**Background**

Moving a ventilated stroke patient to radiology for a head scan ties up several staff. Hospitals want a self-driving CT scanner for the head that comes to the bed. A small maker of medical carts, with its own sheet-metal and machine shop, will build 30 a year.

**Goals**
- Scan at least 170 mm of the head's length, over a field of at least 220 mm, within 20 s. The opening is at least 270 mm across.
- Travel at 0.7 m/s or more, climb ramps of 5°, and keep driving over 5 mm dips.
- Work four hours off the mains, with ten scans.
- Let one fitter check and change battery and fuses in the open.
- Cost no more than €70,000 in parts and labour.

**Constraints**
- The head lies still on the bed's own board, its centre 845 mm above the floor. The board reaches 500 mm beyond the bed frame, with nothing under it.
- Doors are 1,000 mm clear. Length is at most 1,100 mm, mass 300 kg, and height 1,500 mm, so that staff can see over it.
- During a scan no powered motion may press on the patient with more than 250 N. Covers withstand a push of 250 N.
- It must not tip on a 10° slope, and staff must be able to push it away without power.
- The supply is a 48 V battery.
- Wards have no lead walls. IEC 60601-1 and IEC 60601-2-44 apply.
- Infusions drip on it, and it is wiped down daily.
- The maker's lathe swings 400 mm. All forming tools together may cost €20,000.

# The design

**A head that stays where it is**

The patient can't move, so the scanner must. I could drive the whole machine along during the scan, but every slip of a tyre on vinyl would end up in the picture. Instead the base stands braked and the ring slides on it.

The free space under the head board lets the base run beneath the head. With the deck at 410 mm and a ring 824 mm across on an axis at 845 mm, the ring's lowest edge is at 433 mm. The scan plane travels from 200 to 400 mm behind the base's front, between the caster swivels at 85 mm and the drive axle at 730 mm.

A swinging rotor on a wound-up cable would have to stop and reverse. A helical scan needs about 15 turns without a break, so the rotor gets a slip ring. The focus is 270 mm from the axis. The far edge of the 4.5 mm slit is 102 mm from the focus, so the beam is 4.5 × 270/102 = 12 mm wide at the axis. At one turn a second and one beam width per turn, 170 mm plus one beam width takes 182/12 = 15 s. The collimator's slot passes about 27° to each side, which gives a field of 2 × 270 × sin 27° = 245 mm.

**Sliding half the machine past someone's shoulders**

Ring and saddle weigh about 130 kg. They stand on two blades that rise through slots in the deck, each on a size 20 rail with two carriages. A push of 250 N at the very top acts 990 mm above the carriages. Over their 122 mm pitch and two rails that is 250 × 990/122/2 = 1.0 kN each. The weight, centred roughly 100 mm ahead of the blades' middle, adds about 0.8 kN to the front ones. The rating is 17.8 kN.

One screw at the side would rack the saddle, so two ball screws of 16 mm lead turn together on one toothed belt. A 100 W servo gives 0.32 N m × 2 × 2π/0.016 m × 0.87 = 219 N. I expect the slide to need about 80 N, and the drive limits itself to 200 N. A touch foil behind the front cover's inner light ring stops the slide at 20 N.

The slots will let infusions in. Guards and brushes narrow them, and the 12 mm steel bed has no open holes beneath them. Its gutters lead to drains over the wheel wells. The slots are open at the rear, so the deck slides off forward under the ring.

**Four wheels on an uneven floor**

Driven wheels at mid-length with four casters would turn the base about its own middle, but six contacts need springs under the driven wheels too. I take two driven wheels at the rear and two casters in front, and spring only the casters.

Each caster carries about 630 N: 470 N on a coil spring and the rest on four stiff rubber buffers, so the base stands steady in a scan. In a 5 mm dip the coil still presses with 470 − 5 × 13.4 = 403 N. The caster has lost 227 N, and the drive wheel diagonally opposite loses about as much, from 660 to roughly 440 N. With the ring fully forward, 130 × 9.81 × 90/645/2 = 89 N moves from each drive wheel to a caster, and about 260 N is left.

At the 300 kg limit a 5° ramp takes 256 N, rolling about 59 N, and 0.3 m/s² another 90 N. That is 405 N, or 16 N m at each 160 mm wheel. The gearmotors are rated at 21 N m. At 3,000 rpm through 30:1 they give 0.84 m/s. A lever at the back lifts both brakes through cables when the power is gone. If it latched, 260 kg let go on a 5° ramp could run away: the slope pulls with 260 × 9.81 × sin 5° = 222 N, and rolling takes up only about 51 N. So the lever springs back, and lifts the brakes only while it is held up. At 270 mm above the floor it is too low for anyone who walks and pushes, so a 600 mm strap on its end brings a hand loop up to 870 mm. When not in use the strap is rolled up, and a press stud holds it on the rear cap.

**What turns, and what leaks**

The rotor weighs about 65 kg. Taken at a radius of 0.3 m, its inertia is 6 kg m², so reaching one turn a second in 2 s takes 19 N m. A 400 W servo with a 5:1 gearbox drives a 504 mm pulley ring by a ribbed belt, about 50:1 in all, rated at 25 N m. A belt creeps, so a magnetic tape on the drum reads the angle.

The mass limit settles the material. In steel, the 30 mm ring frame would weigh about 30 kg more and the 12 mm rotor disc about 22 kg more, which takes the machine past 300 kg. Both are aluminium 6061, and the frame is pocketed between its ribs.

Behind the detector, 24 mm of steel and 2 mm of lead catch the beam and help to balance the source. Lead of 0.5 mm lines the covers against scatter. The collimator and its jaws are brass, thicker than tungsten would be but much cheaper to buy and mill.

**Power that comes out like a drawer**

The battery, fuses, contactors and computers ride on one tray, wired on the bench. Two blind-mate plugs dock it as it goes home. With front cap and scanner off it slides out 395 mm, which brings the 17.5 kg battery and the fuses clear of the tub.

Eight cables cross to the ring in an energy chain and rise through the left blade. Picture data leave the rotor by radio. A key switch allows either travel or scanning: the wheels have no torque while X-rays are possible, and exposure needs a hand switch held down. Two laser scanners guard travel.

**Thirty a year, and a 400 mm lathe**

Injection tools for covers this size would each use up the tooling budget. I vacuum-form the caps, skirts and ring covers in ABS, which asks for draft and rounded edges. Front and rear ring covers come from one tool and are routed differently. Small housings are laser-sintered and need no tool.

Drum and pulley ring are both 504 mm across, too large for the lathe, so they are milled from plasma-cut rings. The chassis is mostly 5 mm sheet, laser-cut, bent and welded. Dowel holes that must agree, as in saddle and frame, are reamed through both pieces, which then stay a pair.

Assembly runs from chassis and wheels to slide, tray, base covers, ring frame and rotor. The rotor is balanced before its covers go on. For service, the front cover comes off after the scan window and four screws. A new rotor belt goes on from behind without disturbing the imaging chain.

**Against the brief**

- Head position: met, with the bore's axis at 845 mm and the scan plane at most 400 mm behind the base's front.
- Scan length: met, 200 mm of travel. Field: met, about 245 mm. Time: met, 15 s. Opening: met, 305 mm.
- Speed: met, 0.84 m/s. Ramp: met, 16 of 21 N m. Dips: met by calculation, with about 440 N left on the lighter drive wheel, or 260 N if the ring stands fully forward. On the level each has to push with (59 + 90)/2 = 75 N, a friction of 0.29 at worst, which dry vinyl gives.
- Four hours: met by calculation. 80 % of 48 V × 40 Ah is 1,536 Wh. The electronics take up to 250 W, so 1,000 Wh, and ten scans about 150 Wh. The rest is for driving.
- Battery and fuses: met. The computers stay inside the tub when the tray is out.
- Door: met. It is 836 mm wide over the screw heads, and 877 mm if both casters swivel outward.
- Length: met, about 950 mm with the hand switch's cord and a caster turned forward. Height: met, 1,350 mm.
- Mass: met at about 260 kg; cables and paint are still to be weighed.
- Force on the patient: met for a steady press, 200 N, as long as the drive's current limit holds; the moment of contact is to be tested. Still open is the single fault: without that limit the servo's peak torque could pass 250 N, and the foil covers only the inner light ring. It needs a second limit, such as a slipping clutch at the motor, which isn't in the model yet.
- Covers at 250 N: to be tested. The bore liner hangs from the rear cover alone, and I estimate that its free end moves 5 mm of the 6.5 mm it has to the rotor.
- Tipping: to be tested. With half the mass at 845 mm and half no higher than the deck, the centre is below 628 mm. The narrowest half-track is 306 mm, so sideways it holds to about 26°. Fore and aft, the wheel loads put the centre 315 mm ahead of the drive axle. With the ring right back 315 − 55 = 260 mm are left, and right forward 610 − 315 − 45 = 250 mm to a trailing caster, so at least 21°.
- Pushing without power: to be tested, since the gearboxes still drag and one hand has to hold the strap.
- 48 V supply: met.
- Leakage and the two standards: to be tested. The likely weak places are the bore's open ends, where the head's scatter passes no lead, then the lead's seams and ducts. The stray dose round the bed must be worked out before release; it may call for lead curtains, and none are drawn.
- Drips and wiping: to be tested.
- Cost and tooling: not costed. Parts and labour have to be priced against €70,000, and the forming tools against €20,000, before any are ordered. Formed covers, the shared ring-cover tool, brass jaws and standard rails and screws serve them.

design.py (build123d, millimetres) builds the pieces and their assembly, and ends with product, the parts list, where each made piece names the folder of its shop programs. Its other words: bodies: what moves as one, the first standing still; joins: how the copies of a body hold; joints: a tree, each at 0 in the pose drawn; stops: copies that meet at the end of a range; couples: gears, screws, belts and cables; rolls: how it runs on the floor; springs: their two ends; cables: drawn only; order: each copy with the way it comes from, and how far; show: about six seconds of the product at work; along: threaded on before the wire is fixed; bends: pressed aside as the other moves; yearly: how many are made in a year; spec: the ratings, loads, sizes and flows of such a product; drives: what moves each axis; tools: tool points with their payload; unit: two parts of one bought reducer or screw; tolerances: datums, sizes and fits that matter, by piece. Part 1 of 6:

FILE: design.py
"""Self-driving head CT scanner: wheeled base, scan slide, ring frame and rotor."""

import functools
import math

from build123d import *


# ---- Base covers
BASE_W, BASE_L, DECK_Z = 830, 880, 410
SHOULDER_R, EDGE_BEVEL, DRAFT = 85, 20, 1.5
CAP_DEPTH, CAP_WALL, SEAM = 50, 3.7, 0.5
BLEND, COVE, TIP_R = 6, 2.5, 12
EDGE_BREAK = 0.3  # brushed onto the cut edges of pieces that are too large for the tumbler
HEM_Z, CREASE_Z = 122, 169
SILL_L, SILL_W, SILL_H, SILL_T, SILL_SCREWS = 378, 30, 12, 5, [(x, 78) for x in (-140, 0, 140)]
NOTCH_X, NOTCH_Z, NOTCH_Y, NOTCH_R = 238, 222, 172, 15
PANEL_X, PANEL_DEPTH, PANEL_RUN, GROOVE_RUN = 96, 22, 5, 14
GROOVE_X, GROOVE_Z = 298, (263, 302)
CAP_SCREWS = [(-307, 355), (307, 355)]
REAR_CAP_SCREWS = CAP_SCREWS + [(-307, 195), (307, 195)]
CAP_RESTS = [(-215, 195), (215, 195)]  # bosses that take a bump on the chin
BOSS_D, BOSS_FLOOR, PEEP_D = 22, 14, 10
STEREO_Z, STEREO_W, STEREO_H = 339, 106, 30
LIDAR_Z, LIDAR_W, LIDAR_L, LIDAR_BODY, LIDAR_H, LIDAR_GAP = 215, 60, 65, 46, 88, 76
SONAR_L, SONAR_W, SONAR_PITCH, SONAR_D = 48, 25, 22, 18
SONAR_FRONT_Z, SONAR_CORNER_Z, SONAR_SIDE = 192, 284, (460, 192)
DECK_T, DECK_HEM_Z = 2, 296.5
SLOT_W, SLOT_LAP = 62, 12
SLIT_W, SEAL_W, SEAL_T = 26, 50, 1.5  # guard and brushes under a slot
SLOT_Y = (270, BASE_L - CAP_DEPTH - SEAM)  # open at the rear, so that the deck slides off forward under the ring
LUG_X, LUG_SIZE = 120, (60, 24, 8)
SKIRT_DEPTH, SKIRT_FOOT, SKIRT_WALL, SKIRT_CREASE_Z, ARCH_BEVEL = 32, 9, 3.2, 175, 14
SKIRT_TUCK = (SKIRT_DEPTH - SKIRT_FOOT) / (SKIRT_CREASE_Z - HEM_Z)
FLUTE_Y, FLUTE_Z, FLUTE_DEPTH, FLUTE_RUN = (100, 815), (263, 286), 6, 6
SKIRT_SCREWS = [(315, 200), (605, 200)]
HEM_POSTS = [(215, 145), (620, 145)]  # take a kick on the skirt
INLET_AT, SWITCH_AT, SPEAKER_AT, BASE_FAN_AT = (150, 200), (150, 290), (-150, 290), (0, 290)  # seen from behind
HAND_SWITCH_AT, HAND_SOCKET_AT, LAMP_AT = (-190, 360), (-95, 290), (0, 365)  # above the rear scanner's plane
RELEASE_AT, RELEASE_HOLES, RELEASE_LEVER = (-265, 270), [(-26, 0), (26, 0)], (16, 44)
REAR_LIDAR_Z, SCANNER_BLOCK_T = 150, 28
POST_D, POST_THREAD = 12, 14

# ---- Chassis
STEEL_T, TUB_X, TUB_Y, TUB_Z, LIP_X = 5, 236, (65, 815), (112, 318), 270
FLOOR_Z = TUB_Z[0] + STEEL_T
WING_X, WING_STEP_Z, SHOULDER_X = 382, 299, 405
HATCH_X, HATCH_Z = 195, 305
TRAY_X, TRAY_Y, TRAY_T, TRAY_R = 188, (56, 620), 8, 5
RUNNER_X, RUNNER_Y, RUNNER_H, RUNNER_FOOT, RUNNER_LIP_X, LIMITER_D = (160, 208), (66, 656), 19, 3, 179, 8.5
TRAY_Z, TRAY_PULL, TRAY_NOTCH = FLOOR_Z + RUNNER_FOOT + TRAY_T, 395, 6
TRAY_LOCK, TRAY_STOP = (170, 98), (185.5, 200)
HANDLE_HOLES, HANDLE_H, HANDLE_SEAT = [(-60, 75), (60, 75)], 40, 10
BAR_W, BAR_T, BAR_SCREWS = 80, 8, [(-25, 314), (25, 314)]
GUARD_T, GUARD_SCREWS = 2, [(290, y) for y in (240, 400, 700)]
TUBE, TUBE_WALL, TUBE_R, OUTRIGGER_Z = 40, 3, 4, 228
FOOT_Z, FOOT_T = 190, 10
SKID_X, SKID_W, SKID_H, SKID_Y = 212.5, 45, 22, (60, 660)
SKID_SCREW_X, SKID_SCREW_Y = 199, (100, 274, 448, 622)
FLOOR_PORTS = [(-60, 674), (60, 674)]
EARTH_STUDS, PORT_D, BAND_PORT_D, CHAIN_PORT_D = [(-205, 690), (205, 690)], 20, 16, 32

# ---- Casters and drive wheels
CASTER_X, CASTER_Y, CASTER_TRAIL, CASTER_R = 341, 85, 35, 62.5
CASTER_PLATE, CASTER_BOLTS, CASTER_PLATE_Z = 82, 60, 141
BUSH_H, BUSH_FREE, MOUNT_T, RISER_PITCH = 18, 18.5, 6, 44
STEM_D, STEM_L, SPRING_ROD_L, GUIDE_D, GUIDE_L = 20, 52, 55, 23, 25
CASTER_DROOP, CASTER_BUMP, BUMP_STOPS = 6, 3, [(x, y) for x in (-17, 17) for y in (-35, 35)]
SPRING_D, SPRING_WIRE, SPRING_COILS, SPRING_FREE, SPRING_PORT_D = 19, 3, 15, 102, 20.5
SPRING_Z = (CASTER_PLATE_Z + 5 + STEM_L, OUTRIGGER_Z + TUBE - TUBE_WALL)
MOUNT_Z = CASTER_PLATE_Z + 5 + BUSH_H
WHEEL_X, WHEEL_Y, WHEEL_R, WHEEL_W = 350, 730, 80, 50
BRACKET_T, GEAR_PILOT, GEAR_PCD, HUB_PCD = 14, 40, 52, 76  # size 60 planetary gearbox flange
BRACKET_BOLTS = [(x, y) for x in (-30, 30) for y in (65, 105)]
HUB_L, HUB_SEAT, HUB_BEARING = 73, 48, (25, 52, 20.6)  # bearing 3205
AXLE_START, AXLE_L, AXLE_D, KEY_AT, KEY_L = 6, 127, 20, 104, 32

# ---- Scan slide
STROKE, OVERRUN = (-110, 90), 6  # the scan, and the way beyond it to each buffer
BED_T, BED_X, BED_Y, BELT_NOTCH_X = 12, 308, (215, 745), 168
BED_Z = TUB_Z[1] + BED_T
BED_SCREWS = [(s * 256, y) for s in (-1, 1) for y in (240, 390, 500, 660)]
RAIL_X, RAIL_Y, RAIL_L, RAIL_PITCH, RAIL_W, RAIL_H = 202, 510, 420, 60, 20, 30  # size 20 profile rail
RAIL_SEAT, RAIL_SEAT_W = 1, RAIL_W + 0.1
RAIL_HOLES = [(k - 3) * RAIL_PITCH for k in range(7)]
GUTTER_W, GUTTER_DEPTH, GUTTER_Y, DRAIN_D, DRAINS = 14, 4, (262, 736), 11, [(290, 285), (290, 570)]
CHUTE_Y, CHUTE_Z, CHUTE_W, CHUTE_H, CHUTE_WALL = (729, 838), (331, 346), 44, 14, 2
CHUTE_HOLES, CHUTE_TAB = [(-12, 329), (12, 329)], 3
CARRIAGE_HOLES = [(x, y) for x in (-16, 16) for y in (-18, 18)]
BLADE_Y, BLADE_L, BLADE_W, BLADE_T, BLADE_FOOT, CARRIAGE_Y = 500, 200, 44, 20, 11, (-61, 61)
BLADE_Z = BED_Z - RAIL_SEAT + RAIL_H
BLADE_SCREWS, BLADE_GAP = (-72, -47, 60, 85), (5, 41)
SCREW_X, SCREW_Z, SCREW_END_Y, SCREW_L, SCREW_LEAD = 140, BED_Z + 25, 650, 320, 16
NUT_Y, NUT_BLOCK_T, NUT_PCD, NUT_EAR_Z = 495, 30, 38, 385
NUT_EAR_SCREWS = (-8, 8)
FIXED_HOLES = [(x, y) for x in (-23, 23) for y in (6, 19)]  # BK12 support
FLOATING_HOLES = [(-23, -10), (23, -10)]  # BF12 support
STOP_T, BUFFER_H, BUFFER_X, BUFFER_Z = 16, 20, 122, 386
BUFFER_Y = (NUT_Y - NUT_BLOCK_T - STROKE[1] - OVERRUN - BUFFER_H, NUT_Y - STROKE[0] + OVERRUN + BUFFER_H)
LIMIT_AT, LIMIT_PORT = [(100, 372), (100, 608)], (100, 490)
SLIDE_PLATE_Y, SLIDE_PLATE_T, SLIDE_PLATE_SCREWS = SCREW_END_Y + 38, 12, (-30, 0, 30)
BELT_PITCH, BELT_TEETH, BELT_W, MOTOR_TEETH, SCREW_TEETH = 5, 165, 15, 20, 40  # HTD 5M
SERVO_PILOT, SERVO_PCD, SERVO_SHAFT, SERVO_FLANGE = 50, 70, 14, 7  # 60 mm servo flange with four through holes
SERVO_KEY, SERVO_KEYWAY = 4.98, 5.06  # DIN 6885, 5 x 5: the key is h9, the hub's keyway D10
DECK_POSTS, LIP_POSTS = [(-125, 235), (125, 235), (-60, 660), (60, 660)], [(-256, 710), (256, 710)]
DECK_SCREWS = DECK_POSTS[2:] + LIP_POSTS  # behind the saddle once it has run forward
CHAIN_X, CHAIN_Y, CHAIN_R, CHAIN_Z = -15, 390, 75, 360  # middle of the energy chain's bend, its radius, and the height of its cables
CHAIN_SIZE, CHAIN_ROOM, CHAIN_END_Y = (35, 50), (25, 38), 480
CHAIN_PORT, CHAIN_SCREWS, CORE_PITCH = (CHAIN_X + CHAIN_R, 530), [(32, 457), (32, 473)], 7

# ---- Saddle
SADDLE_Z, SADDLE_T, SADDLE_X, SADDLE_Y = 415, 15, 270, (392, 685)
SADDLE_TOP = SADDLE_Z + SADDLE_T
SHELL_X, SHELL_Y, SHELL_TOP, SHELL_WALL = 266, (412, 657), 536, 3
GUSSET_X, GUSSET_T, GUSSET_END, SHELL_SCREW_Z = 235, 20, 640, 469
GUSSET_FRAME_Z, GUSSET_FOOT_Y = (448, 610), (530, 615)
LEG_X, LEG_SCREW_X, LEG_DOWEL_X = 250, 165, 205

# ---- Ring covers
AXIS_Z, RING_R, RING_Y, BORE_R = 845, 412, (230, 580), 152.5
COVER_R, COVER_DEPTH, COVER_WALL, COVER_EDGE = 411.5, 38, 5, 22
BAND_T, BAND_NOTCH_X, BAND_NOTCH_Y = 2, 253, 460
BAND_Y = (RING_Y[0] + COVER_DEPTH + SEAM, RING_Y[1] - COVER_DEPTH - SEAM)
SCAN_Y, WINDOW_T, LINER_Y = 290, 1, 312
GASKET_T, GASKET_LIP, GASKET_SKIRT, GASKET_R, GASKET_PLAY, GASKET_SQUEEZE = 4, 5, 6, BORE_R + 8, 1, 0.8
WINDOW_Y = (RING_Y[0] + COVER_DEPTH + GASKET_T, LINER_Y - GASKET_T)
SLEEVE_R, SLEEVE_L, SLEEVE_LAP, SLEEVE_T = BORE_R + COVER_WALL + 0.2, 40, 6, 1.5
WARNING_R, STATUS_R, STATUS_WIDE_R, STATUS_ARC = (191, 229), (270, 280), (263, 286), 120
INLAY_T, LED_R, LED_W, LED_T = 2, (210, 275), 5, 1.2
BADGE_V, BADGE_SIZE = 336, (116, 42)
LEAD_T, LEAD_R, LEAD_LAP = 0.5, 180, 2.5
FOIL_T, FOIL_PORT_R, LEAD_ANGLES = 0.8, 222, (180, 0)  # the touch foil, and where the leads of warning and status light leave the cover
DUCT_ROOM, DUCT_WALL, DUCT_NOTCH = 82, 2, (8, 12)
POST_ANGLES, FRONT_POST_R, REAR_POST_R = range(15, 360, 60), 398, 370
INNER_POST_ANGLES, INNER_POST_R = (-55, 5, 70), 295.5  # on each side: they hold the rear cover, and so the liner, against tilting
HOOP_R, HOOP_Y, HOOP_T = (386, 409), 284, 8
SPIGOT_ANGLES, SPIGOT_R, SPIGOT_W, SPIGOT_L = range(0, 360, 60), (390, 400, 409.4), 44, 15
COVER_SCREW_ANGLES, COVER_SCREW_Y = (60, 120, 240, 300), 276
CONTACT_R, CONTACT_HOLES, CONTACT_H = 394.5, [(0, -14), (0, 14)], 10
BAND_SCREW_ANGLES = (90, 132.5)
DOME_Y, DOME_R, DOME_WALL, DOME_SEAT, HEIGHT = 327, 58, 2, 2, 1350
POD_W, POD_L, POD_H, POD_WELL, POD_SCREW_ANGLE, POD_SCREW_Y = 190, 130, 29, 16, 10, (-12, 45)
POD_KNOB_X, POD_KNOB_D = 86, 13
CONSOLE_ANGLE, CONSOLE_Y, CONSOLE_SIZE, CONSOLE_H = 47.5, 505, (128, 110), 20
CONSOLE_SCREW_X, STOP_AT = (-50, 50), (-40, 14)
SCREEN_AT, SCREEN_SIZE, KEY_SWITCH_AT, RESET_AT = (0, -26), (60, 46), (0, 18), (36, 18)
SPY_X, SPY_Y, SPY_W, SPY_TOP, SPY_LENS_Z, SPY_D = 214, 450, 26, 1235, 1219, 18
PRINT_WALL = 3

# ---- Ring frame, bearing and rotor drive
FRAME_Y, FRAME_T, FRAME_R, FRAME_BORE_R = 467, 30, 409, 258
FRAME_BACK = FRAME_Y + FRAME_T
BAY_R, RIB_W, BAY_FLOOR = (305, 388), 22, 10
OPEN_BAYS, FAN_BAYS, INLET_BAYS, UNIT_BAYS, BAY_MID_R = (30, 90, 210, 240, 300, 330), (60, 120), (210, 330), (0, 150, 180), 346.5
BEARING_R, BEARING_W, BEARING_SEAT, BEARING_STEP = (225, 285), 30, 3, 3
INNER_BOLT_R, OUTER_BOLT_R, BOLT_COUNT = 239.5, 271, 24
BEARING_BACK, SEAT_R = FRAME_Y + BEARING_SEAT, BEARING_R[1] + 0.1
INNER_BACK = BEARING_BACK - 2 * BEARING_STEP
DRUM_BACK = BEARING_BACK - BEARING_W - BEARING_STEP
DRUM_R, DRUM_W, DRUM_SPIGOT, DRUM_PILOT_R = (217, 252), 40, 4, BEARING_R[0] - 0.1
DISC_BACK = DRUM_BACK - DRUM_W
DISC_T, DISC_R = 12, (168, 380)
DISC_Y = DISC_BACK - DISC_T
DISC_DOWELS, BEARING_DOWEL, DRUM_SCREW_ANGLES, DRUM_SINK = (97.5, 277.5), 7.5, range(45, 360, 60), 9
ROTOR_MOTOR_V, ROTOR_MOTOR_D, ROTOR_MOTOR_L, MOTOR_WINDOW_U = -345, 80, 90, (-78, 42)
ROTOR_PULLEY_R, RIB_BELT_Y, RIB_BELT_W, RIB_BELT_T, RIB_H, RIB_BELT_L = 25, 522.5, 14, 3, 1.5, 1752  # 6 PJ
PULLEY_RING_R, PULLEY_RING_W, PULLEY_RING_SINK = (230, 252), 47, 16
BRIDGE_X, BRIDGE_L, BRIDGE_T, BRIDGE_BOLTS = (-82, 42), 120, 10, [(x, y) for x in (-30, 30) for y in (-51, 51)]  # seen from behind, about the motor
IDLER_R, IDLER_W, ARM_PIVOT, ARM_L, ARM_W, ARM_T = 25, 19.5, (-62, -39), 97, 22, 6
ARM_SWING, CLAMP_R, CLAMP_ANGLE = (67.5, 101), 58, 98  # the arm's angle from taut to slack, and its clamp screw
READER_R, READER_HOLES, READER_RISE = 295.5, [(0, -10), (0, 10)], 30
FRAME_PORTS, FRAME_PORT_D = [(295.5, 171), *[(399, a) for a in LEAD_ANGLES]], 11  # radius and angle: leads of encoder head and front cover
BRUSH_HOLES = [(-22, 285), (22, 285)]
SLIP_T, SLIP_SCREWS = 20, 6
LOCK_AT = (345, 105)  # radius and angle of the holes in which a fitter's 10 mm pin locks the rotor
FAN_HOLES = [(x, y) for x in (-35.75, 35.75) for y in (-35.75, 35.75)]  # 80 mm fan
FAN_BORE = 76

# ---- Rotor payload
FOCUS_V, DETECTOR_R, MODULE_PITCH, MODULES, CHANNELS = 270, 490, 5.5, 10, 48
SOURCE_V, SOURCE_W, SOURCE_H = (218, 352), 250, 135
SOURCE_BOLTS = [(x, y) for x in (-139, 139) for y in (243, 307)]
SOURCE_DOWELS, SOURCE_SLOT = [(-139, 275), (139, 275)], (10, 8.02)
KEEPER_W, KEEPER_H, KEEPER_BOLTS = 20, 24, (-40, 40)
COLLIMATOR_SIZE, COLLIMATOR_BOLTS, COLLIMATOR_PLAY = (152, 56, 40), [(x, y) for x in (-59, 59) for y in (-19, 19)], 1
FILTER_SIZE, SLIT, JAW_SIZE, JAW_SCREWS = (100, 29.6, 19.8), 4.5, (100, 24, 10), (-35, 35)
BEAM_SLOT, JAW_PINS = (95, 12), [(-18, 7), (18, 7)]
COLLIMATOR_PINS, GUIDE_PIN_D, GUIDE_SLOT_L, JACK_Z = [(-69, 0), (69, 0)], 6, 32, 4.5
PAD_H, PAD_R, PAD_ANGLES, SPINE_T, SPINE_R, SPINE_HALF = 45, 577, (-24, 0, 24), 15, (490, 590), 29.5
PAD_SIZE, PAD_DOWEL = (24, 44), 20
SPINE_Y = DISC_Y - PAD_H - SPINE_T
MODULE_ANGLES = [(k - (MODULES - 1) / 2 + 0.25 / CHANNELS) * MODULE_PITCH for k in range(MODULES)]  # a quarter channel off the central ray
MODULE_HOLES, MODULE_PINS, MODULE_SEAT = [(0, -28), (0, -56)], [(-14, -42), (14, -42)], 40
SHIELD_R, SHIELD_HALF, SHIELD_T, SHIELD_STACK, SHIELD_LEAD = (565, 589), 29, 12, 5, 2
WEIGHT_R, WEIGHT_ARC, WEIGHT_T, WEIGHT_ANGLE, WEIGHT_BOLTS = (272, 372), 26.5, 12, 206, (-7, 7)
WEIGHT_BOLT_R = 325
TRIM_SIZE, TRIM_T, TRIM_STACK, TRIM_R, TRIM_ANGLES, TRIM_HOLES = (36, 50), 5, 2, 350, (48, 132, 331), [(0, -15), (0, 15)]
LASER_R, LASER_HOLES = 196, [(0, -19), (0, 19)]
DISC_PORT_R, DISC_PORT_ANGLES = 203, (45, 135)

# ---- Boxed electrical units: width, length, height, screw, sockets, cooling fins
UNITS = {
    "Base battery": (290, 200, 156, 6, 4, False),
    "Navigation computer": (150, 110, 50, 4, 6, True),
    "Image computer": (150, 120, 70, 4, 2, True),
    "Charger": (170, 100, 45, 4, 3, True),
    "Converter": (110, 70, 35, 4, 2, True),
    "Contactor": (60, 50, 36, 4, 3, False),
    "Main fuse": (44, 30, 30, 4, 2, False),
    "Fuse block": (120, 56, 30, 4, 11, False),
    "Power plug": (124, 38, 30, 4, 11, False),
    "Power socket": (124, 38, 41, 4, 11, False),
    "Signal plug": (124, 38, 30, 4, 12, False),
    "Signal socket": (124, 38, 41, 4, 12, False),
    "Servo drive": (90, 70, 25, 4, 8, True),
    "Network unit": (80, 56, 28, 4, 5, False),
    "Inertial sensor": (40, 40, 20, 4, 1, False),
    "Sensor hub": (90, 56, 20, 4, 8, False),
    "Safety controller": (124, 70, 30, 4, 12, False),
    "Ring controller": (100, 70, 25, 4, 9, False),
    "Junction box": (80, 50, 20, 4, 7, False),
    "Inverter": (150, 100, 70, 5, 4, True),
    "Rotor controller": (110, 90, 50, 5, 6, True),
    "Acquisition unit": (120, 40, 80, 4, 11, False),
}
UNIT_EAR, UNIT_FOOT, SOCKET_PITCH, SOCKET_H, PLUG_H = 12, 4, 19, 6, 18
DOCK_X, DOCK_Y, DOCK_Z = 85, (TRAY_Y[1] - 19, TRAY_Y[1] + 19.5), TRAY_Z + 15
TRAY_UNITS = [*[("Contactor", x, 148, 90) for x in (-150, -97, -44)], ("Main fuse", 0, 148, 90), ("Fuse block", -100, 222, 0), ("Base battery", 0, 355, 180),
              ("Navigation computer", -89, 520, 0), ("Image computer", 89, 520, 0), ("Power plug", -DOCK_X, DOCK_Y[0], 0), ("Signal plug", DOCK_X, DOCK_Y[0], 0)]
FLOOR_UNITS = [("Power socket", -DOCK_X, DOCK_Y[1], 0), ("Signal socket", DOCK_X, DOCK_Y[1], 0),
               *[("Servo drive", x, 755, 0) for x in (-130, 0, 130)], ("Network unit", -140, 689, 0), ("Inertial sensor", 140, 685, 0)]
WALL_UNITS = [("Sensor hub", -1, 140, 260), ("Charger", -1, 482, 258), ("Converter", -1, 655, 262), ("Safety controller", 1, 655, 262)]  # side, y, z
FRAME_UNITS = [("Servo drive", 180), ("Ring controller", 0), ("Junction box", 150)]  # angle of the bay
DISC_UNITS = [("Inverter", 298, -12, 90), ("Rotor controller", -295, 85, 90), ("Acquisition unit", 0, -348, 0)]
BOARD_AT, BOARD_SIZE, BOARD_T, BOARD_RISE = (97, 178), (150, 140), 1.6, 10
BOARD_HOLES = [(x, y) for x in (-70, 70) for y in (-65, 65)]
BOARD_PLUGS = {**{name: (20 * k - 50, -60) for k, name in enumerate(("supply", "navigation", "image", "router", "fan", "ring"))},
               "contactor 1": (-48, 10), "controller": (-16, 10), "contactor 2": (18, 10), "slide torque": (48, 10),
               "wheel torque": (-40, 60), "modes": (0, 60), "contactor 3": (48, 60)}

# ---- Metric screws: pitch, clearance hole, socket head diameter
PITCH = {3: 0.5, 4: 0.7, 5: 0.8, 6: 1, 8: 1.25, 10: 1.5}
CLEAR = {3: 3.4, 4: 4.5, 5: 5.5, 6: 6.6, 8: 9, 10: 11}
HEAD = {3: 5.5, 4: 7, 5: 8.5, 6: 10, 8: 13, 10: 16}
CORE = {3: 2.5, 4: 3.3, 5: 4.2, 6: 5, 8: 6.8, 10: 8.5}

SIDES = (-1, 1)
UP, DOWN, FORE, AFT = (0, 0, 1), (0, 0, -1), (0, -1, 0), (0, 1, 0)
LOW, HIGH = (Align.CENTER, Align.CENTER, Align.MIN), (Align.CENTER, Align.CENTER, Align.MAX)
LEAN = math.tan(math.radians(DRAFT))
FLIP = Rot(180, 0, 0)


# ---------------------------------------------------------------- frames and features

def polar(r, angle):
    return r * math.cos(math.radians(angle)), r * math.sin(math.radians(angle))


def circle_of(r, count, start=0):
    return [polar(r, start + k * 360 / count) for k in range(count)]


def fan_point(r, angle):
    """A point r from the focal spot, at an angle to the central ray."""
    x, y = polar(r, angle - 90)
    return x, y + FOCUS_V


def facing(point, way, across):
    return Location(Plane(origin=point, x_dir=across, z_dir=way))


def fore(x, y, z):
    return facing((x, y, z), FORE, (1, 0, 0))


def aft(x, y, z):
    return facing((x, y, z), AFT, (-1, 0, 0))


def beside(side, x, y, z):
    return facing((side * x, y, z), (side, 0, 0), (0, side, 0))


def ring(y, u=0, v=0, turn=0):
    """On the bore's axis, z pointing forward; u is to the right and v up."""
    return fore(u, y, AXIS_Z + v) * Rot(0, 0, turn)


def radial(angle, r, y):
    """On the ring's rim, z pointing outward and y rearward."""
    u, v = polar(1, angle)
    return facing((r * u, y, AXIS_Z + r * v), (u, 0, v), (v, 0, -u))


def spots(points, z=0, frames=(Pos(),), flip=False):
    return [frame * Pos(x, y, z) * (FLIP if flip else Pos()) for frame in frames for x, y in points]


def bore(d, depth):
    Cylinder(d / 2, depth, align=HIGH, mode=Mode.SUBTRACT)


def tap(d, depth):
    """A blind thread, with the tap's run-out under it."""
    bore(d, depth)
    bore(CORE[d], depth + 3 * PITCH[d])


def dowel_hole(depth, d=8):
    """Reamed to H7, with the drill's point under it."""
    bore(d, depth)
    with Locations((0, 0, -depth)):
        Cone(0, d / 2 - 0.1, 0.6 * (d / 2 - 0.1), align=HIGH, mode=Mode.SUBTRACT)


def counterbore(d, depth, sink):
    bore(CLEAR[d], depth)
    bore(HEAD[d] + 1, sink)


def lead_in(d, size=0.5):
    Cone(d / 2, d / 2 + size, size, align=HIGH, mode=Mode.SUBTRACT)


def rims(plate):
    """The edges round both faces of a flat piece."""
    levels = plate.edges().group_by(Axis.Z)
    return levels[0] + levels[-1]


def sharp_edges(part):
    normals = {}
    for face in part.faces():
        for edge in face.edges():
            normals.setdefault(edge, []).append(face.normal_at(edge @ 0.5))
    return [edge for edge, n in normals.items() if n[0].get_angle(n[-1]) > 15]


def mirrored(half):
    return [*half, *[(-x, y) for x, y in half[::-1]]]


def corners(sketch, *points):
    return [v for v in sketch.vertices() if any(math.dist((v.X, v.Y), p) < 0.01 for p in points)]


def sector(radii, start, arc, corner=0):
    with BuildSketch() as s:
        Circle(radii[1])
        Circle(radii[0], mode=Mode.SUBTRACT)
        Polygon((0, 0), *[polar(2 * radii[1], start + k * arc / 4) for k in range(5)], align=None, mode=Mode.INTERSECT)
        if corner:
            fillet([v for v in s.vertices() if min(abs((math.degrees(math.atan2(v.Y, v.X)) - a + 180) % 360 - 180) for a in (start, start + arc)) < 0.01], corner)
    return s.sketch


def annulus(inner, outer):
    with BuildSketch() as s:
        Circle(outer)
        Circle(inner, mode=Mode.SUBTRACT)
    return s.sketch


def tube(inner, outer, height):
    with BuildPart() as part:
        extrude(annulus(inner, outer), height)
    return part.part


def unit_holes(name):
    w, l = UNITS[name][:2]
    return [(x * (w + UNIT_EAR) / 2, y * (l / 2 - 9)) for x in SIDES for y in SIDES]


def unit_spots(table, z):
    """Screw size and place of each fixing of the units in a table."""
    return [(UNITS[name][3], spot) for name, x, y, turn in table for spot in spots(unit_holes(name), z, [Pos(x, y) * Rot(0, 0, turn)])]


def unit_fixings(frames, z=0):
    return [spot for name, frame in frames for spot in spots(unit_holes(name), z, [frame])]


WALL_FRAMES = [(name, beside(side, TUB_X - STEEL_T, y, z) * FLIP) for name, side, y, z in WALL_UNITS]
BAY_FRAMES = [(name, Rot(0, 0, angle) * Pos(BAY_MID_R, 0) * Rot(0, 0, 90) * FLIP) for name, angle in FRAME_UNITS]
SERVO_HOLES = circle_of(SERVO_PCD / 2, 4, 45)
GEAR_HOLES = circle_of(GEAR_PCD / 2, 4)
HUB_HOLES = circle_of(HUB_PCD / 2, 4, 45)
NUT_HOLES = circle_of(NUT_PCD / 2, 4, 45)
CASTER_HOLES = [(x * CASTER_BOLTS / 2, y * CASTER_BOLTS / 2) for x in SIDES for y in SIDES]
RISER_HOLES = [(0, y * RISER_PITCH / 2) for y in SIDES]
INNER_BOLTS, OUTER_BOLTS = circle_of(INNER_BOLT_R, BOLT_COUNT), circle_of(OUTER_BOLT_R, BOLT_COUNT)
SLIP_HOLES = circle_of(INNER_BOLT_R, SLIP_SCREWS)
PULLEY_RING_HOLES = circle_of(INNER_BOLT_R, SLIP_SCREWS, 180 / SLIP_SCREWS)
DRUM_BOLTS = [polar(INNER_BOLT_R, a) for a in DRUM_SCREW_ANGLES]
DISC_BOLTS = [p for p in INNER_BOLTS if all(math.dist(p, q) > 1 for q in DRUM_BOLTS)]
DRUM_DOWELS, BEARING_DOWEL_AT = [polar(INNER_BOLT_R, a) for a in DISC_DOWELS], polar(INNER_BOLT_R, BEARING_DOWEL)
CHUTE_SCREWS = [(s * RAIL_X + x, z) for s in SIDES for x, z in CHUTE_HOLES]
LIDAR_HOLES = [(x, LIDAR_Z + 22) for x in (-20, 20)]
STEREO_HOLES = [(x, STEREO_Z) for x in (-30, 30)]
LUG_SCREWS = [(s * LUG_X, DECK_Z - DECK_T - LUG_SIZE[1] / 2 - 0.1) for s in SIDES]
TRAY_SCREWS, TRAY_STOPS = mirrored([TRAY_LOCK]), mirrored([TRAY_STOP])
SKID_SCREWS = [(s * SKID_SCREW_X, y) for s in SIDES for y in SKID_SCREW_Y]
REAR_LIDAR_HOLES = [(x, z - LIDAR_Z + REAR_LIDAR_Z) for x, z in LIDAR_HOLES]
LIMIT_HOLES = [(-5, -10), (-5, 10)]
STOP_HOLES = [(-34, 0), (-19, 0)]
CAMERA_HOLES = circle_of(38, 3, 90)
WEIGHT_HOLES = [polar(WEIGHT_BOLT_R, a) for a in WEIGHT_BOLTS]
PAD_HOLES, PAD_DOWELS = [fan_point(PAD_R, a) for a in PAD_ANGLES], [fan_point(PAD_R - PAD_DOWEL, a) for a in PAD_ANGLES[::2]]
DISC_PORTS = [polar(DISC_PORT_R, a) for a in DISC_PORT_ANGLES]
FRONT_POSTS = [polar(FRONT_POST_R, a) for a in POST_ANGLES]
REAR_POSTS = [polar(REAR_POST_R, a) for a in POST_ANGLES] + mirrored([polar(INNER_POST_R, a) for a in INNER_POST_ANGLES])
BLADE_HOLES = [(s * RAIL_X, BLADE_Y + y) for s in SIDES for y in BLADE_SCREWS]
SADDLE_BOLTS = [(s * x, y) for s in SIDES for x, y in [(LEG_SCREW_X, FRAME_Y + FRAME_T / 2), *[(GUSSET_X, y) for y in GUSSET_FOOT_Y]]]
SADDLE_DOWELS = [(s * LEG_DOWEL_X, FRAME_Y + FRAME_T / 2) for s in SIDES]
GUSSET_BOLTS = [(s * GUSSET_X, z - AXIS_Z) for s in SIDES for z in GUSSET_FRAME_Z]
BOSS_L = TUB_Y[0] - STEEL_T - CAP_WALL - 0.1
BEVEL_MID = (BASE_W / 2 - (EDGE_BEVEL + (CAP_DEPTH - EDGE_BEVEL) * LEAN) / 2, EDGE_BEVEL / 2)
BEVEL_WAY = Vector(EDGE_BEVEL, (CAP_DEPTH - EDGE_BEVEL) * LEAN - EDGE_BEVEL).normalized()
CORNER_SONARS = [facing((s * BEVEL_MID[0], BEVEL_MID[1], SONAR_CORNER_Z), (s * BEVEL_WAY.X, BEVEL_WAY.Y, 0), UP) for s in SIDES]
SONAR_HOLES = [(s * SONAR_PITCH / 2, 0) for s in SIDES]


def belt_wheels(drop):
    """Pitch circles of the slide belt, anticlockwise about the screws' line: x, y, radius."""
    small, large = (n * BELT_PITCH / (2 * math.pi) for n in (MOTOR_TEETH, SCREW_TEETH))
    return [(0, -drop, small), (SCREW_X, 0, large), (-SCREW_X, 0, large)]


def belt_legs(wheels):
    """For each wheel: the angle at which the belt meets it, its wrap, and the straight run that follows. A wheel on the belt's back has a negative radius."""
    runs = []
    for (x0, y0, r0), (x1, y1, r1) in zip(wheels, wheels[1:] + wheels[:1]):
        apart = math.hypot(x1 - x0, y1 - y0)
        runs.append((math.atan2(y1 - y0, x1 - x0) - math.acos((r0 - r1) / apart), math.sqrt(apart**2 - (r0 - r1) ** 2)))
    return [(runs[k - 1][0], (runs[k][0] - runs[k - 1][0]) % math.copysign(2 * math.pi, wheels[k][2]), runs[k][1]) for k in range(len(wheels))]


def belt_length(wheels):
    return sum(w[2] * wrap + run for w, (_, wrap, run) in zip(wheels, belt_legs(wheels)))


MOTOR_DROP = min((k / 20 for k in range(1600, 3200)), key=lambda drop: abs(belt_length(belt_wheels(drop)) - BELT_TEETH * BELT_PITCH))
SLIDE_WHEELS = belt_wheels(MOTOR_DROP)
SLIDE_MOTOR_Z = SCREW_Z - MOTOR_DROP


def on_arm(r, angle):
    x, y = polar(r, angle)
    return ARM_PIVOT[0] + x, ARM_PIVOT[1] + y


def rib_wheels(swing, ribs=0):
    """Motor pulley, pulley ring and idler, seen from behind about the motor. The belt's ribs sink into the pulley, and stand on the plain ring."""
    return [(0, 0, ROTOR_PULLEY_R), (0, -ROTOR_MOTOR_V, PULLEY_RING_R[1] + ribs), (*on_arm(ARM_L, swing), -IDLER_R - RIB_BELT_T + ribs)]


ARM_ANGLE = min((k / 10 for k in range(700, 1000)), key=lambda swing: abs(belt_length(rib_wheels(swing, RIB_H)) - RIB_BELT_L))


# ---------------------------------------------------------------- base covers

def creases(part):
    """The sharp edges of a cover, without its rim."""
    return [edge for edge in sharp_edges(part) if edge.center().Z > 1]


def front_outline(edge, inset):
    """The front cap seen from ahead, with its caster notches; the chin is cut from it."""
    with BuildSketch() as s:
        crotch, tip = (NOTCH_X - inset, NOTCH_Z + inset), (BASE_W / 2 - edge, NOTCH_Z + inset)
        Polygon(*mirrored([(crotch[0], HEM_Z - 30), crotch, tip, (tip[0], DECK_Z - edge)]), align=None)
        fillet(s.vertices().group_by(Axis.Y)[-1], SHOULDER_R - edge)
        fillet(corners(s, *mirrored([crotch])), NOTCH_R + inset)
        fillet(corners(s, *mirrored([tip])), TIP_R - inset)
    return s.sketch


def rear_outline(edge, inset):
    """The rear cap follows deck and skirts."""
    with BuildSketch() as s:
        slip = edge * (math.hypot(1, SKIRT_TUCK) - 1) / SKIRT_TUCK
        hem, crease = (BASE_W / 2 - edge - SKIRT_TUCK * (SKIRT_CREASE_Z + slip - HEM_Z - edge), HEM_Z + edge), (BASE_W / 2 - edge, SKIRT_CREASE_Z + slip)
        Polygon(*mirrored([hem, crease, (BASE_W / 2 - edge, DECK_Z - edge)]), align=None)
        fillet(s.vertices().group_by(Axis.Y)[-1], SHOULDER_R - edge)
        fillet(corners(s, *mirrored([hem, crease])), EDGE_BEVEL + TIP_R - edge)
    return s.sketch


def cap_blank(outline, wall, past):
    """A bevelled cap, its rim on z = 0. With wall: the room inside; past carries the rim on."""
    knee, mitre = CAP_DEPTH - EDGE_BEVEL, wall * math.tan(math.pi / 8)
    rows = [(-past, wall - past * LEAN), (knee - mitre, wall + (knee - mitre) * LEAN), (CAP_DEPTH - wall, EDGE_BEVEL + mitre)]
    with BuildPart() as cap:
        loft([Plane.XY.offset(z) * outline(edge, wall + z * LEAN) for z, edge in rows], ruled=True)
    return cap.part


def bank(run, depth, rise, wall):
    """How far the sloping side of a recess has come in, rise above its floor."""
    return run * (1 - rise / depth) - wall * (math.hypot(1, run / depth) - run / depth)


def relief(wall):
    """The laser scanner's groove and the sensor panel above it."""
    with BuildPart() as recess:
        for rise in (0, PANEL_DEPTH + 2):
            inset, end = (bank(run, PANEL_DEPTH, rise, wall) for run in (PANEL_RUN, GROOVE_RUN))
            with BuildSketch(Plane.XY.offset(CAP_DEPTH - PANEL_DEPTH - wall + rise)) as s:
                armpit = (PANEL_X - inset, GROOVE_Z[1] - inset)
                ends = [(GROOVE_X - end, GROOVE_Z[0] + inset), (GROOVE_X - end, armpit[1])]
                Polygon(*mirrored([*ends, armpit, (armpit[0], DECK_Z + 40)]), align=None)
                fillet(corners(s, *mirrored([armpit])), 18 + inset)
                fillet(corners(s, *mirrored(ends)), 4 + wall)
        loft(ruled=True)
        fillet(recess.faces().sort_by(Axis.Z)[0].edges(), COVE + wall)
    return recess.part


@functools.cache
def front_cap_body(wall=0, past=0):
    with BuildPart() as cap:
        add(cap_blank(front_outline, wall, past))
        with BuildSketch(Plane.YZ):  # the chin
            foot = CREASE_Z - CAP_DEPTH + wall * math.sqrt(2)
            Polygon((foot - 20, -20), (foot + 60, 60), (60, 60), (60, -20), align=None)
        extrude(amount=GROOVE_X, both=True, mode=Mode.SUBTRACT)
        add(relief(wall), mode=Mode.SUBTRACT)
        fillet(creases(cap.part), BLEND - wall)
    return cap.part


def front_cap_windows():
    with BuildSketch() as s:
        with Locations((0, STEREO_Z)):
            SlotOverall(STEREO_W + 1, STEREO_H + 1)
        with Locations((0, LIDAR_Z - 1)):
            RectangleRounded(LIDAR_W + 2, LIDAR_H, 3.5, align=(Align.CENTER, Align.MIN))
        with Locations((0, LIDAR_Z + LIDAR_BODY + 1)):
            RectangleRounded(LIDAR_GAP, LIDAR_H - LIDAR_BODY + 1, 3.5, align=(Align.CENTER, Align.MIN))
        fillet([v for v in s.vertices() if abs(abs(v.X) - LIDAR_W / 2 - 1) < 0.01 and abs(v.Y - LIDAR_Z - LIDAR_BODY - 1) < 0.01], 2)
    return s.sketch


def make_front_cap():
    with BuildPart() as cap:
        add(front_cap_body())
        add(front_cap_body(CAP_WALL, 1), mode=Mode.SUBTRACT)
        extrude(front_cap_windows(), CAP_DEPTH, mode=Mode.SUBTRACT)
        with Locations(*spots(CAP_SCREWS, CAP_DEPTH)):
            bore(PEEP_D + 0.5, 10)
        for frame in [fore(0, 0, SONAR_FRONT_Z), *CORNER_SONARS]:
            with Locations(*spots(SONAR_HOLES, 1, [fore(0, CAP_DEPTH, 0).inverse() * frame])):
                bore(SONAR_D + 0.5, 10)
    return cap.part


def rear_cap_body(wall=0, past=0):
    with BuildPart() as cap:
        add(cap_blank(rear_outline, wall, past))
        fillet(creases(cap.part), BLEND - wall)
    return cap.part


def rear_cap_windows():
    with BuildSketch() as s:
        with Locations(INLET_AT):
            RectangleRounded(27.5, 47.5, 2.2)  # cut-out of a switched IEC 60320 C14 inlet
        with Locations(SWITCH_AT, HAND_SOCKET_AT, LAMP_AT):
            Circle(11.25)
        with Locations(RELEASE_AT):
            RectangleRounded(RELEASE_LEVER[0] + 4, RELEASE_LEVER[1] + 16, 4)
        with Locations((0, REAR_LIDAR_Z + LIDAR_H / 2)):
            RectangleRounded(LIDAR_W + 2, LIDAR_H + 2, 3.5)
        with Locations(BASE_FAN_AT), GridLocations(0, 12, 1, 7):
            SlotOverall(DUCT_ROOM - 4, 6)
        with Locations(SPEAKER_AT), GridLocations(0, 10, 1, 3):
            SlotOverall(30, 5)
    return s.sketch


def make_rear_cap():
    with BuildPart() as cap:
        add(rear_cap_body())
        add(rear_cap_body(CAP_WALL, 1), mode=Mode.SUBTRACT)
        extrude(rear_cap_windows(), CAP_DEPTH, mode=Mode.SUBTRACT)
        with Locations(*spots(REAR_CAP_SCREWS, CAP_DEPTH)):
            bore(PEEP_D + 0.5, 10)
        with Locations(*spots([(-20, 0), (20, 0)], CAP_DEPTH, [Pos(INLET_AT)])):
            bore(CLEAR[3], 10)
    return cap.part


def make_cap_boss():
    """Bonded behind a cap. It stands on the bulkhead, and a screw may sit deep inside it."""
    with BuildPart() as boss:
        Cylinder(BOSS_D / 2, BOSS_L, align=LOW)
        chamfer(boss.edges().group_by(Axis.Z)[0], 1)
        with Locations((0, 0, BOSS_L)):
            bore(PEEP_D, BOSS_L - BOSS_FLOOR)
            bore(CLEAR[4], BOSS_L)
    return boss.part


def skirt_outline(side, inset):
    with BuildSketch() as s:
        y0, y1, top = CAP_DEPTH + SEAM + inset, BASE_L - CAP_DEPTH - SEAM - inset, DECK_HEM_Z - SEAM - inset
        crotch = (NOTCH_Y + inset, NOTCH_Z + inset)
        points = [(y0, top), (y0, crotch[1]), crotch, (crotch[0], HEM_Z + inset), (y1, HEM_Z + inset), (y1, top)]
        Polygon(*[(side * x, y) for x, y in points[::side]], align=None)
        fillet(corners(s, (side * crotch[0], crotch[1])), NOTCH_R + inset)
        fillet(corners(s, *[(side * x, y) for x, y in points if (x, y) != crotch]), BLEND + 2 - inset)
    return s.sketch


@functools.cache
def skirt_body(side, wall=0, past=0):
    """A side skirt, its rim on z = 0, with the flute under the deck's hem, the bevelled caster arch and the tucked-in foot."""
    with BuildPart() as flute:
        for rise in (0, FLUTE_DEPTH + 1):
            inset = bank(FLUTE_RUN, FLUTE_DEPTH, rise, wall)
            with BuildSketch(Plane.XY.offset(SKIRT_DEPTH - FLUTE_DEPTH - wall + rise)), Locations((side * sum(FLUTE_Y) / 2, sum(FLUTE_Z) / 2)):
                RectangleRounded(FLUTE_Y[1] - FLUTE_Y[0] - 2 * inset, FLUTE_Z[1] - FLUTE_Z[0] - 2 * inset, FLUTE_RUN + 3 - inset)
        loft(ruled=True)
        fillet(flute.faces().sort_by(Axis.Z)[0].edges(), COVE + wall)
    with BuildPart() as arch:
        for rise in (-6, ARCH_BEVEL + 1):
            grow = rise + wall * math.sqrt(2)
            with BuildSketch(Plane.XY.offset(SKIRT_DEPTH - ARCH_BEVEL + rise)):
                RectangleRounded(2 * (NOTCH_Y + grow), 2 * (NOTCH_Z + grow), NOTCH_R + grow)
        loft(ruled=True)
    with BuildPart() as skirt:
        loft([Plane.XY.offset(z) * skirt_outline(side, wall + z * LEAN) for z in (-past, SKIRT_DEPTH - wall)], ruled=True)
        add(arch.part, mode=Mode.SUBTRACT)
        with BuildSketch(Plane.YZ):
            crest = SKIRT_DEPTH - wall * math.hypot(1, SKIRT_TUCK)
            Polygon((SKIRT_CREASE_Z - 60, crest - 60 * SKIRT_TUCK), (SKIRT_CREASE_Z + 20, crest + 20 * SKIRT_TUCK), (SKIRT_CREASE_Z - 60, 50), align=None)
        extrude(amount=BASE_L, both=True, mode=Mode.SUBTRACT)
        add(flute.part, mode=Mode.SUBTRACT)
        fillet(creases(skirt.part), BLEND - 1 - wall)
    return skirt.part


def skirt(side):
    with BuildPart() as panel:
        add(skirt_body(side))
        add(skirt_body(side, SKIRT_WALL, 1), mode=Mode.SUBTRACT)
        with Locations(*spots([(side * y, z) for y, z in SKIRT_SCREWS], SKIRT_DEPTH)):
            bore(CLEAR[5], 10)
        with Locations(*spots(SONAR_HOLES, SKIRT_DEPTH, [Pos(side * SONAR_SIDE[0], SONAR_SIDE[1])])):
            bore(SONAR_D + 0.5, 10)
    return panel.part


def make_left_skirt():
    return skirt(-1)


def make_right_skirt():
    return skirt(1)


def make_deck():
    """Its top is z = 0."""
    with BuildPart() as deck:
        with BuildSketch(Plane.XZ.offset(-CAP_DEPTH - SEAM)):
            for wall, mode in ((0, Mode.ADD), (DECK_T, Mode.SUBTRACT)):
                with Locations((0, -200)):
                    RectangleRounded(BASE_W - 2 * wall, 400 - 2 * wall, SHOULDER_R - wall, mode=mode)
            Rectangle(BASE_W, 2 * (DECK_Z - DECK_HEM_Z), mode=Mode.INTERSECT)
        extrude(amount=BASE_L - 2 * (CAP_DEPTH + SEAM), dir=AFT)
        with BuildSketch(), Locations(*[(s * RAIL_X, SLOT_Y[0]) for s in SIDES]):
            RectangleRounded(SLOT_W, BASE_L, 2, align=(Align.CENTER, Align.MIN))
        extrude(amount=-DECK_T, mode=Mode.SUBTRACT)
        chamfer([edge for edge in sharp_edges(deck.part) if edge.length > DECK_T + 0.1], EDGE_BREAK)
        with Locations(*DECK_SCREWS):
            bore(CLEAR[5], DECK_T)
    return deck.part


def slot_cover(width):
    with BuildSketch() as s, Locations((0, SLOT_Y[1])):
        Rectangle(width, SLOT_Y[1] - SLOT_Y[0] + SLOT_LAP, align=(Align.CENTER, Align.MAX))
    return s.sketch


def make_slot_guard():
    """Bonded under a deck slot, which it narrows to 3 mm either side of the blade"""
    with BuildPart() as guard:
        with BuildSketch():
            add(slot_cover(SLOT_W + 2 * SLOT_LAP))
            with Locations((0, SLOT_Y[0])):
                RectangleRounded(SLIT_W, BASE_L, 2, align=(Align.CENTER, Align.MIN), mode=Mode.SUBTRACT)
        extrude(amount=GUARD_T)
        chamfer(rims(guard), EDGE_BREAK)
    return guard.part


def duct_section(grow=0):
    with BuildSketch() as s:
        RectangleRounded(DUCT_ROOM + 2 * grow, DUCT_ROOM + 2 * grow, 5 + grow)
    return s.sketch


def duct(length, walls=(0, DUCT_WALL), notched=True):
    """Goes over an 80 mm fan; z = 0 lies on the grille, and the fan's lead leaves by a notch."""
    with BuildPart() as sleeve:
        extrude(duct_section(walls[1]), length)
        extrude(duct_section(walls[0]), length, mode=Mode.SUBTRACT)
        if notched:
            with Locations((-DUCT_ROOM / 2, 0, length)):
                Box(10, *DUCT_NOTCH, align=HIGH, mode=Mode.SUBTRACT)
    return sleeve.part


BASE_DUCT_L = BASE_L - CAP_WALL - 0.1 - TUB_Y[1] - STEEL_T - 1


def make_base_duct():
    return duct(BASE_DUCT_L, notched=False)


def make_deck_lug():
    """Bonded under the deck's front edge, and screwed to the bulkhead."""
    with BuildPart() as lug:
        with BuildSketch():
            RectangleRounded(*LUG_SIZE[:2], 2)
        extrude(amount=LUG_SIZE[2])
        with Locations((0, 0, LUG_SIZE[2])):
            bore(CLEAR[4], LUG_SIZE[2])
    return lug.part


def post(length, ends=2):
    with BuildPart() as bar:
        Cylinder(POST_D / 2, length, align=LOW)
        chamfer(bar.edges().filter_by(GeomType.CIRCLE), 0.5)
        with Locations(*[FLIP, Pos(0, 0, length)][:ends]):
            tap(5, POST_THREAD)
    return bar.part


SHORT_POST_L = DECK_Z - DECK_T - BED_Z
SKIRT_POST_L = BASE_W / 2 - SKIRT_WALL - TUB_X - 0.1
HEM_POST_L = round(BASE_W / 2 - TUB_X - SKIRT_TUCK * (SKIRT_CREASE_Z - HEM_POSTS[0][1] + POST_D / 2) - SKIRT_WALL * math.hypot(1, SKIRT_TUCK) - 0.5, 1)
LONG_POST_L = FRAME_Y - HOOP_Y - HOOP_T


def make_short_post():
    return post(SHORT_POST_L)


def make_skirt_post():
    return post(SKIRT_POST_L)


def make_hem_post():
    return post(HEM_POST_L, 1)


def make_long_post():
    return post(LONG_POST_L)

# ---------------------------------------------------------------- chassis

def make_tub():
    """A hat section; its underside is z = 0."""
    high, t = TUB_Z[1] - TUB_Z[0], STEEL_T
    with BuildPart() as tub:
        with BuildSketch(Plane.XZ.offset(-TUB_Y[0])) as hat:
            half = [(TUB_X, 0), (TUB_X, high - t), (LIP_X, high - t), (LIP_X, high), (TUB_X - t, high), (TUB_X - t, t)]
            Polygon(*mirrored(half), align=None)
            fillet(corners(hat, *mirrored([half[0], half[4]])), 2 * t)
            fillet(corners(hat, *mirrored([half[1], half[5]])), t)
        extrude(amount=TUB_Y[1] - TUB_Y[0], dir=AFT)
        chamfer([edge for edge in sharp_edges(tub.part) if edge.length > t + 0.1], EDGE_BREAK)
        with Locations(*spots(EARTH_STUDS, t), *[spot for _, spot in unit_spots(FLOOR_UNITS, t)], *[Pos(0, 0, -TUB_Z[0]) * spot for spot in unit_fixings(WALL_FRAMES)]):
            bore(4, t)
        for d, points in ((5, TRAY_STOPS + SILL_SCREWS), (6, TRAY_SCREWS), (CLEAR[6], SKID_SCREWS)):
            with Locations(*spots(points, t)):
                bore(d, t)
        with Locations(*spots(FLOOR_PORTS, t)):
            bore(PORT_D + 0.5, t)  # M20 cable glands
        for d, points in ((6, BED_SCREWS), (5, LIP_POSTS)):
            with Locations(*spots(points, high)):
                bore(CLEAR[d], t)
        for d, points in ((CLEAR[8], [(WHEEL_Y + x, WHEEL_R + y) for x, y in BRACKET_BOLTS]), (CLEAR[5], SKIRT_SCREWS + HEM_POSTS), (PORT_D, [SONAR_SIDE])):
            with Locations(*[beside(s, TUB_X, y, z - TUB_Z[0]) for s in SIDES for y, z in points]):
                bore(d, t)
    return tub.part


def bulkhead_outline(wing_z):
    """Closes the tub and the wheel wells, backs the skirts, and carries the deck on its top edge."""
    with BuildSketch() as s:
        half = [(TUB_X + 5, TUB_Z[0]), (TUB_X + 5, wing_z), (WING_X, wing_z), (WING_X, WING_STEP_Z), (SHOULDER_X, WING_STEP_Z), (SHOULDER_X, DECK_Z - DECK_T)]
        Polygon(*mirrored(half), align=None)
        fillet(corners(s, *mirrored(half[5:])), SHOULDER_R - DECK_T)
        fillet(corners(s, *mirrored(half[1:5])), 3)
        with Locations((-158, 362), (158, 362)):
            RectangleRounded(166, 44, 15, mode=Mode.SUBTRACT)
        with Locations(*[(side * RAIL_X, DECK_Z - DECK_T) for side in SIDES]):  # slot guards and brushes pass here
            RectangleRounded(SLOT_W + 2 * SLOT_LAP + 4, 2 * (GUARD_T + SEAL_T + 1.5), 2, mode=Mode.SUBTRACT)
    return s.sketch


def make_front_bulkhead():
    """The tray slides out through its hatch."""
    with BuildPart() as plate:
        with BuildSketch():
            add(bulkhead_outline(OUTRIGGER_Z))
            RectangleRounded(2 * HATCH_X, 2 * HATCH_Z, 15, mode=Mode.SUBTRACT)
        extrude(amount=STEEL_T)
        chamfer(rims(plate), EDGE_BREAK)
        for d, points in ((4, CAP_SCREWS + LUG_SCREWS), (CLEAR[4], STEREO_HOLES), (CLEAR[5], BAR_SCREWS), (PORT_D, [(0, STEREO_Z)])):
            with Locations(*spots(points, STEEL_T)):
                bore(d, STEEL_T)
    return plate.part


def make_rear_bulkhead():
    """Servo drives and slide belt are reached through its two hand holes; the drip chutes pass through the windows above them."""
    with BuildPart() as plate:
        with BuildSketch():
            add(bulkhead_outline(HEM_Z + 2))
            with Locations((-135, 222), (135, 222)):
                RectangleRounded(160, 190, 15, mode=Mode.SUBTRACT)
            with Locations(BASE_FAN_AT):
                Circle(FAN_BORE / 2, mode=Mode.SUBTRACT)
        extrude(amount=STEEL_T)
        chamfer(rims(plate), EDGE_BREAK)
        with Locations(*spots(REAR_CAP_SCREWS + CHUTE_SCREWS, STEEL_T), *spots(FAN_HOLES, STEEL_T, [Pos(BASE_FAN_AT)]), *spots(RELEASE_HOLES, STEEL_T, [Pos(RELEASE_AT)])):
            bore(4, STEEL_T)
        for d, points in ((CLEAR[4], REAR_LIDAR_HOLES), (PORT_D, [(0, REAR_LIDAR_HOLES[0][1])])):
            with Locations(*spots(points, STEEL_T)):
                bore(d, STEEL_T)
    return plate.part


def make_tray():
    """Fuses, contactors and safety board lie in front, then battery and computers; two plugs on its tail dock all its leads. Its nose narrows the air inlet under the chin to 6 mm.

    A stop screw stands in the notch of each edge: drawn right out, the battery is clear of the hatch and the tail still under the runners' lips."""
    with BuildPart() as tray:
        with BuildSketch():
            with Locations((0, sum(TRAY_Y) / 2)):
                RectangleRounded(2 * TRAY_X, TRAY_Y[1] - TRAY_Y[0], TRAY_R)
            with Locations(*[(s * TRAY_X, TRAY_STOP[1] + TRAY_PULL / 2) for s in SIDES]):
                RectangleRounded(2 * TRAY_NOTCH, TRAY_PULL + 6, 1, mode=Mode.SUBTRACT)
        extrude(amount=TRAY_T)
        chamfer(rims(tray), EDGE_BREAK)
        for d, spot in unit_spots(TRAY_UNITS, TRAY_T):
            with Locations(spot):
                bore(d, TRAY_T)
        for d, places in ((3, spots(BOARD_HOLES, TRAY_T, [Pos(BOARD_AT)])), (6, spots(HANDLE_HOLES, TRAY_T)), (CLEAR[6], spots(TRAY_SCREWS, TRAY_T))):
            with Locations(*places):
                bore(d, TRAY_T)
    return tray.part


RUNNER_GAP = (TRAY_X + 0.5, RUNNER_FOOT + TRAY_T + 0.3)
RUNNER_SECTION = [(RUNNER_X[0], 0), (RUNNER_X[1], 0), (RUNNER_X[1], RUNNER_H), (RUNNER_LIP_X, RUNNER_H), (RUNNER_LIP_X, RUNNER_GAP[1]), RUNNER_GAP,
                  (RUNNER_GAP[0], RUNNER_FOOT), (RUNNER_X[0], RUNNER_FOOT)]


def make_tray_runner():
    """An acetal guide along z, standing on y = 0; the holes repeat from either end, so that it suits both sides."""
    with BuildPart() as runner:
        with BuildSketch():
            Polygon(*RUNNER_SECTION, align=None)
        extrude(amount=RUNNER_Y[1] - RUNNER_Y[0], dir=UP)
        for d, (x, y) in [(CLEAR[6], TRAY_LOCK), (CLEAR[5], TRAY_STOP), *[(LIMITER_D, (SKID_SCREW_X, y)) for y in SKID_SCREW_Y[:2]]]:
            with Locations(*[facing((x, RUNNER_H, z), AFT, (1, 0, 0)) for z in (y - RUNNER_Y[0], RUNNER_Y[1] - y)]):
                bore(d, RUNNER_H)
    return runner.part


def make_sill():
    """An angle along z that covers the tub's front edge between the skids."""
    with BuildPart() as sill:
        with BuildSketch():
            Polygon((0, 0), (SILL_W, 0), (SILL_W, SILL_T), (SILL_T, SILL_T), (SILL_T, SILL_H), (0, SILL_H), align=None)
        extrude(amount=SILL_L, dir=UP)
        with Locations(*[fore(y - TUB_Y[0] + SILL_T, 0, SILL_L / 2 + x) for x, y in SILL_SCREWS]):
            bore(CLEAR[5], SILL_T)
    return sill.part


def make_scanner_block():
    """Stands the rear laser scanner out through the rear cap"""
    with BuildPart() as block:
        with BuildSketch():
            RectangleRounded(LIDAR_W, 40, 3)
            Circle(PORT_D / 2 + 2, mode=Mode.SUBTRACT)
        extrude(amount=SCANNER_BLOCK_T)
        with Locations(*spots([(x, 0) for x, _ in LIDAR_HOLES], SCANNER_BLOCK_T)):
            bore(CLEAR[4], SCANNER_BLOCK_T)
    return block.part


def make_scanner_bar():
    """Hangs in the hatch and carries the laser scanner."""
    with BuildPart() as bar:
        with BuildSketch(), Locations((0, LIDAR_Z)):
            RectangleRounded(BAR_W, BAR_SCREWS[0][1] + 10 - LIDAR_Z, 5, align=(Align.CENTER, Align.MIN))
        extrude(amount=BAR_T)
        for d, points in ((5, BAR_SCREWS), (CLEAR[4], LIDAR_HOLES), (PORT_D, [(0, LIDAR_HOLES[0][1])])):
            with Locations(*spots(points, BAR_T)):
                bore(d, BAR_T)
    return bar.part
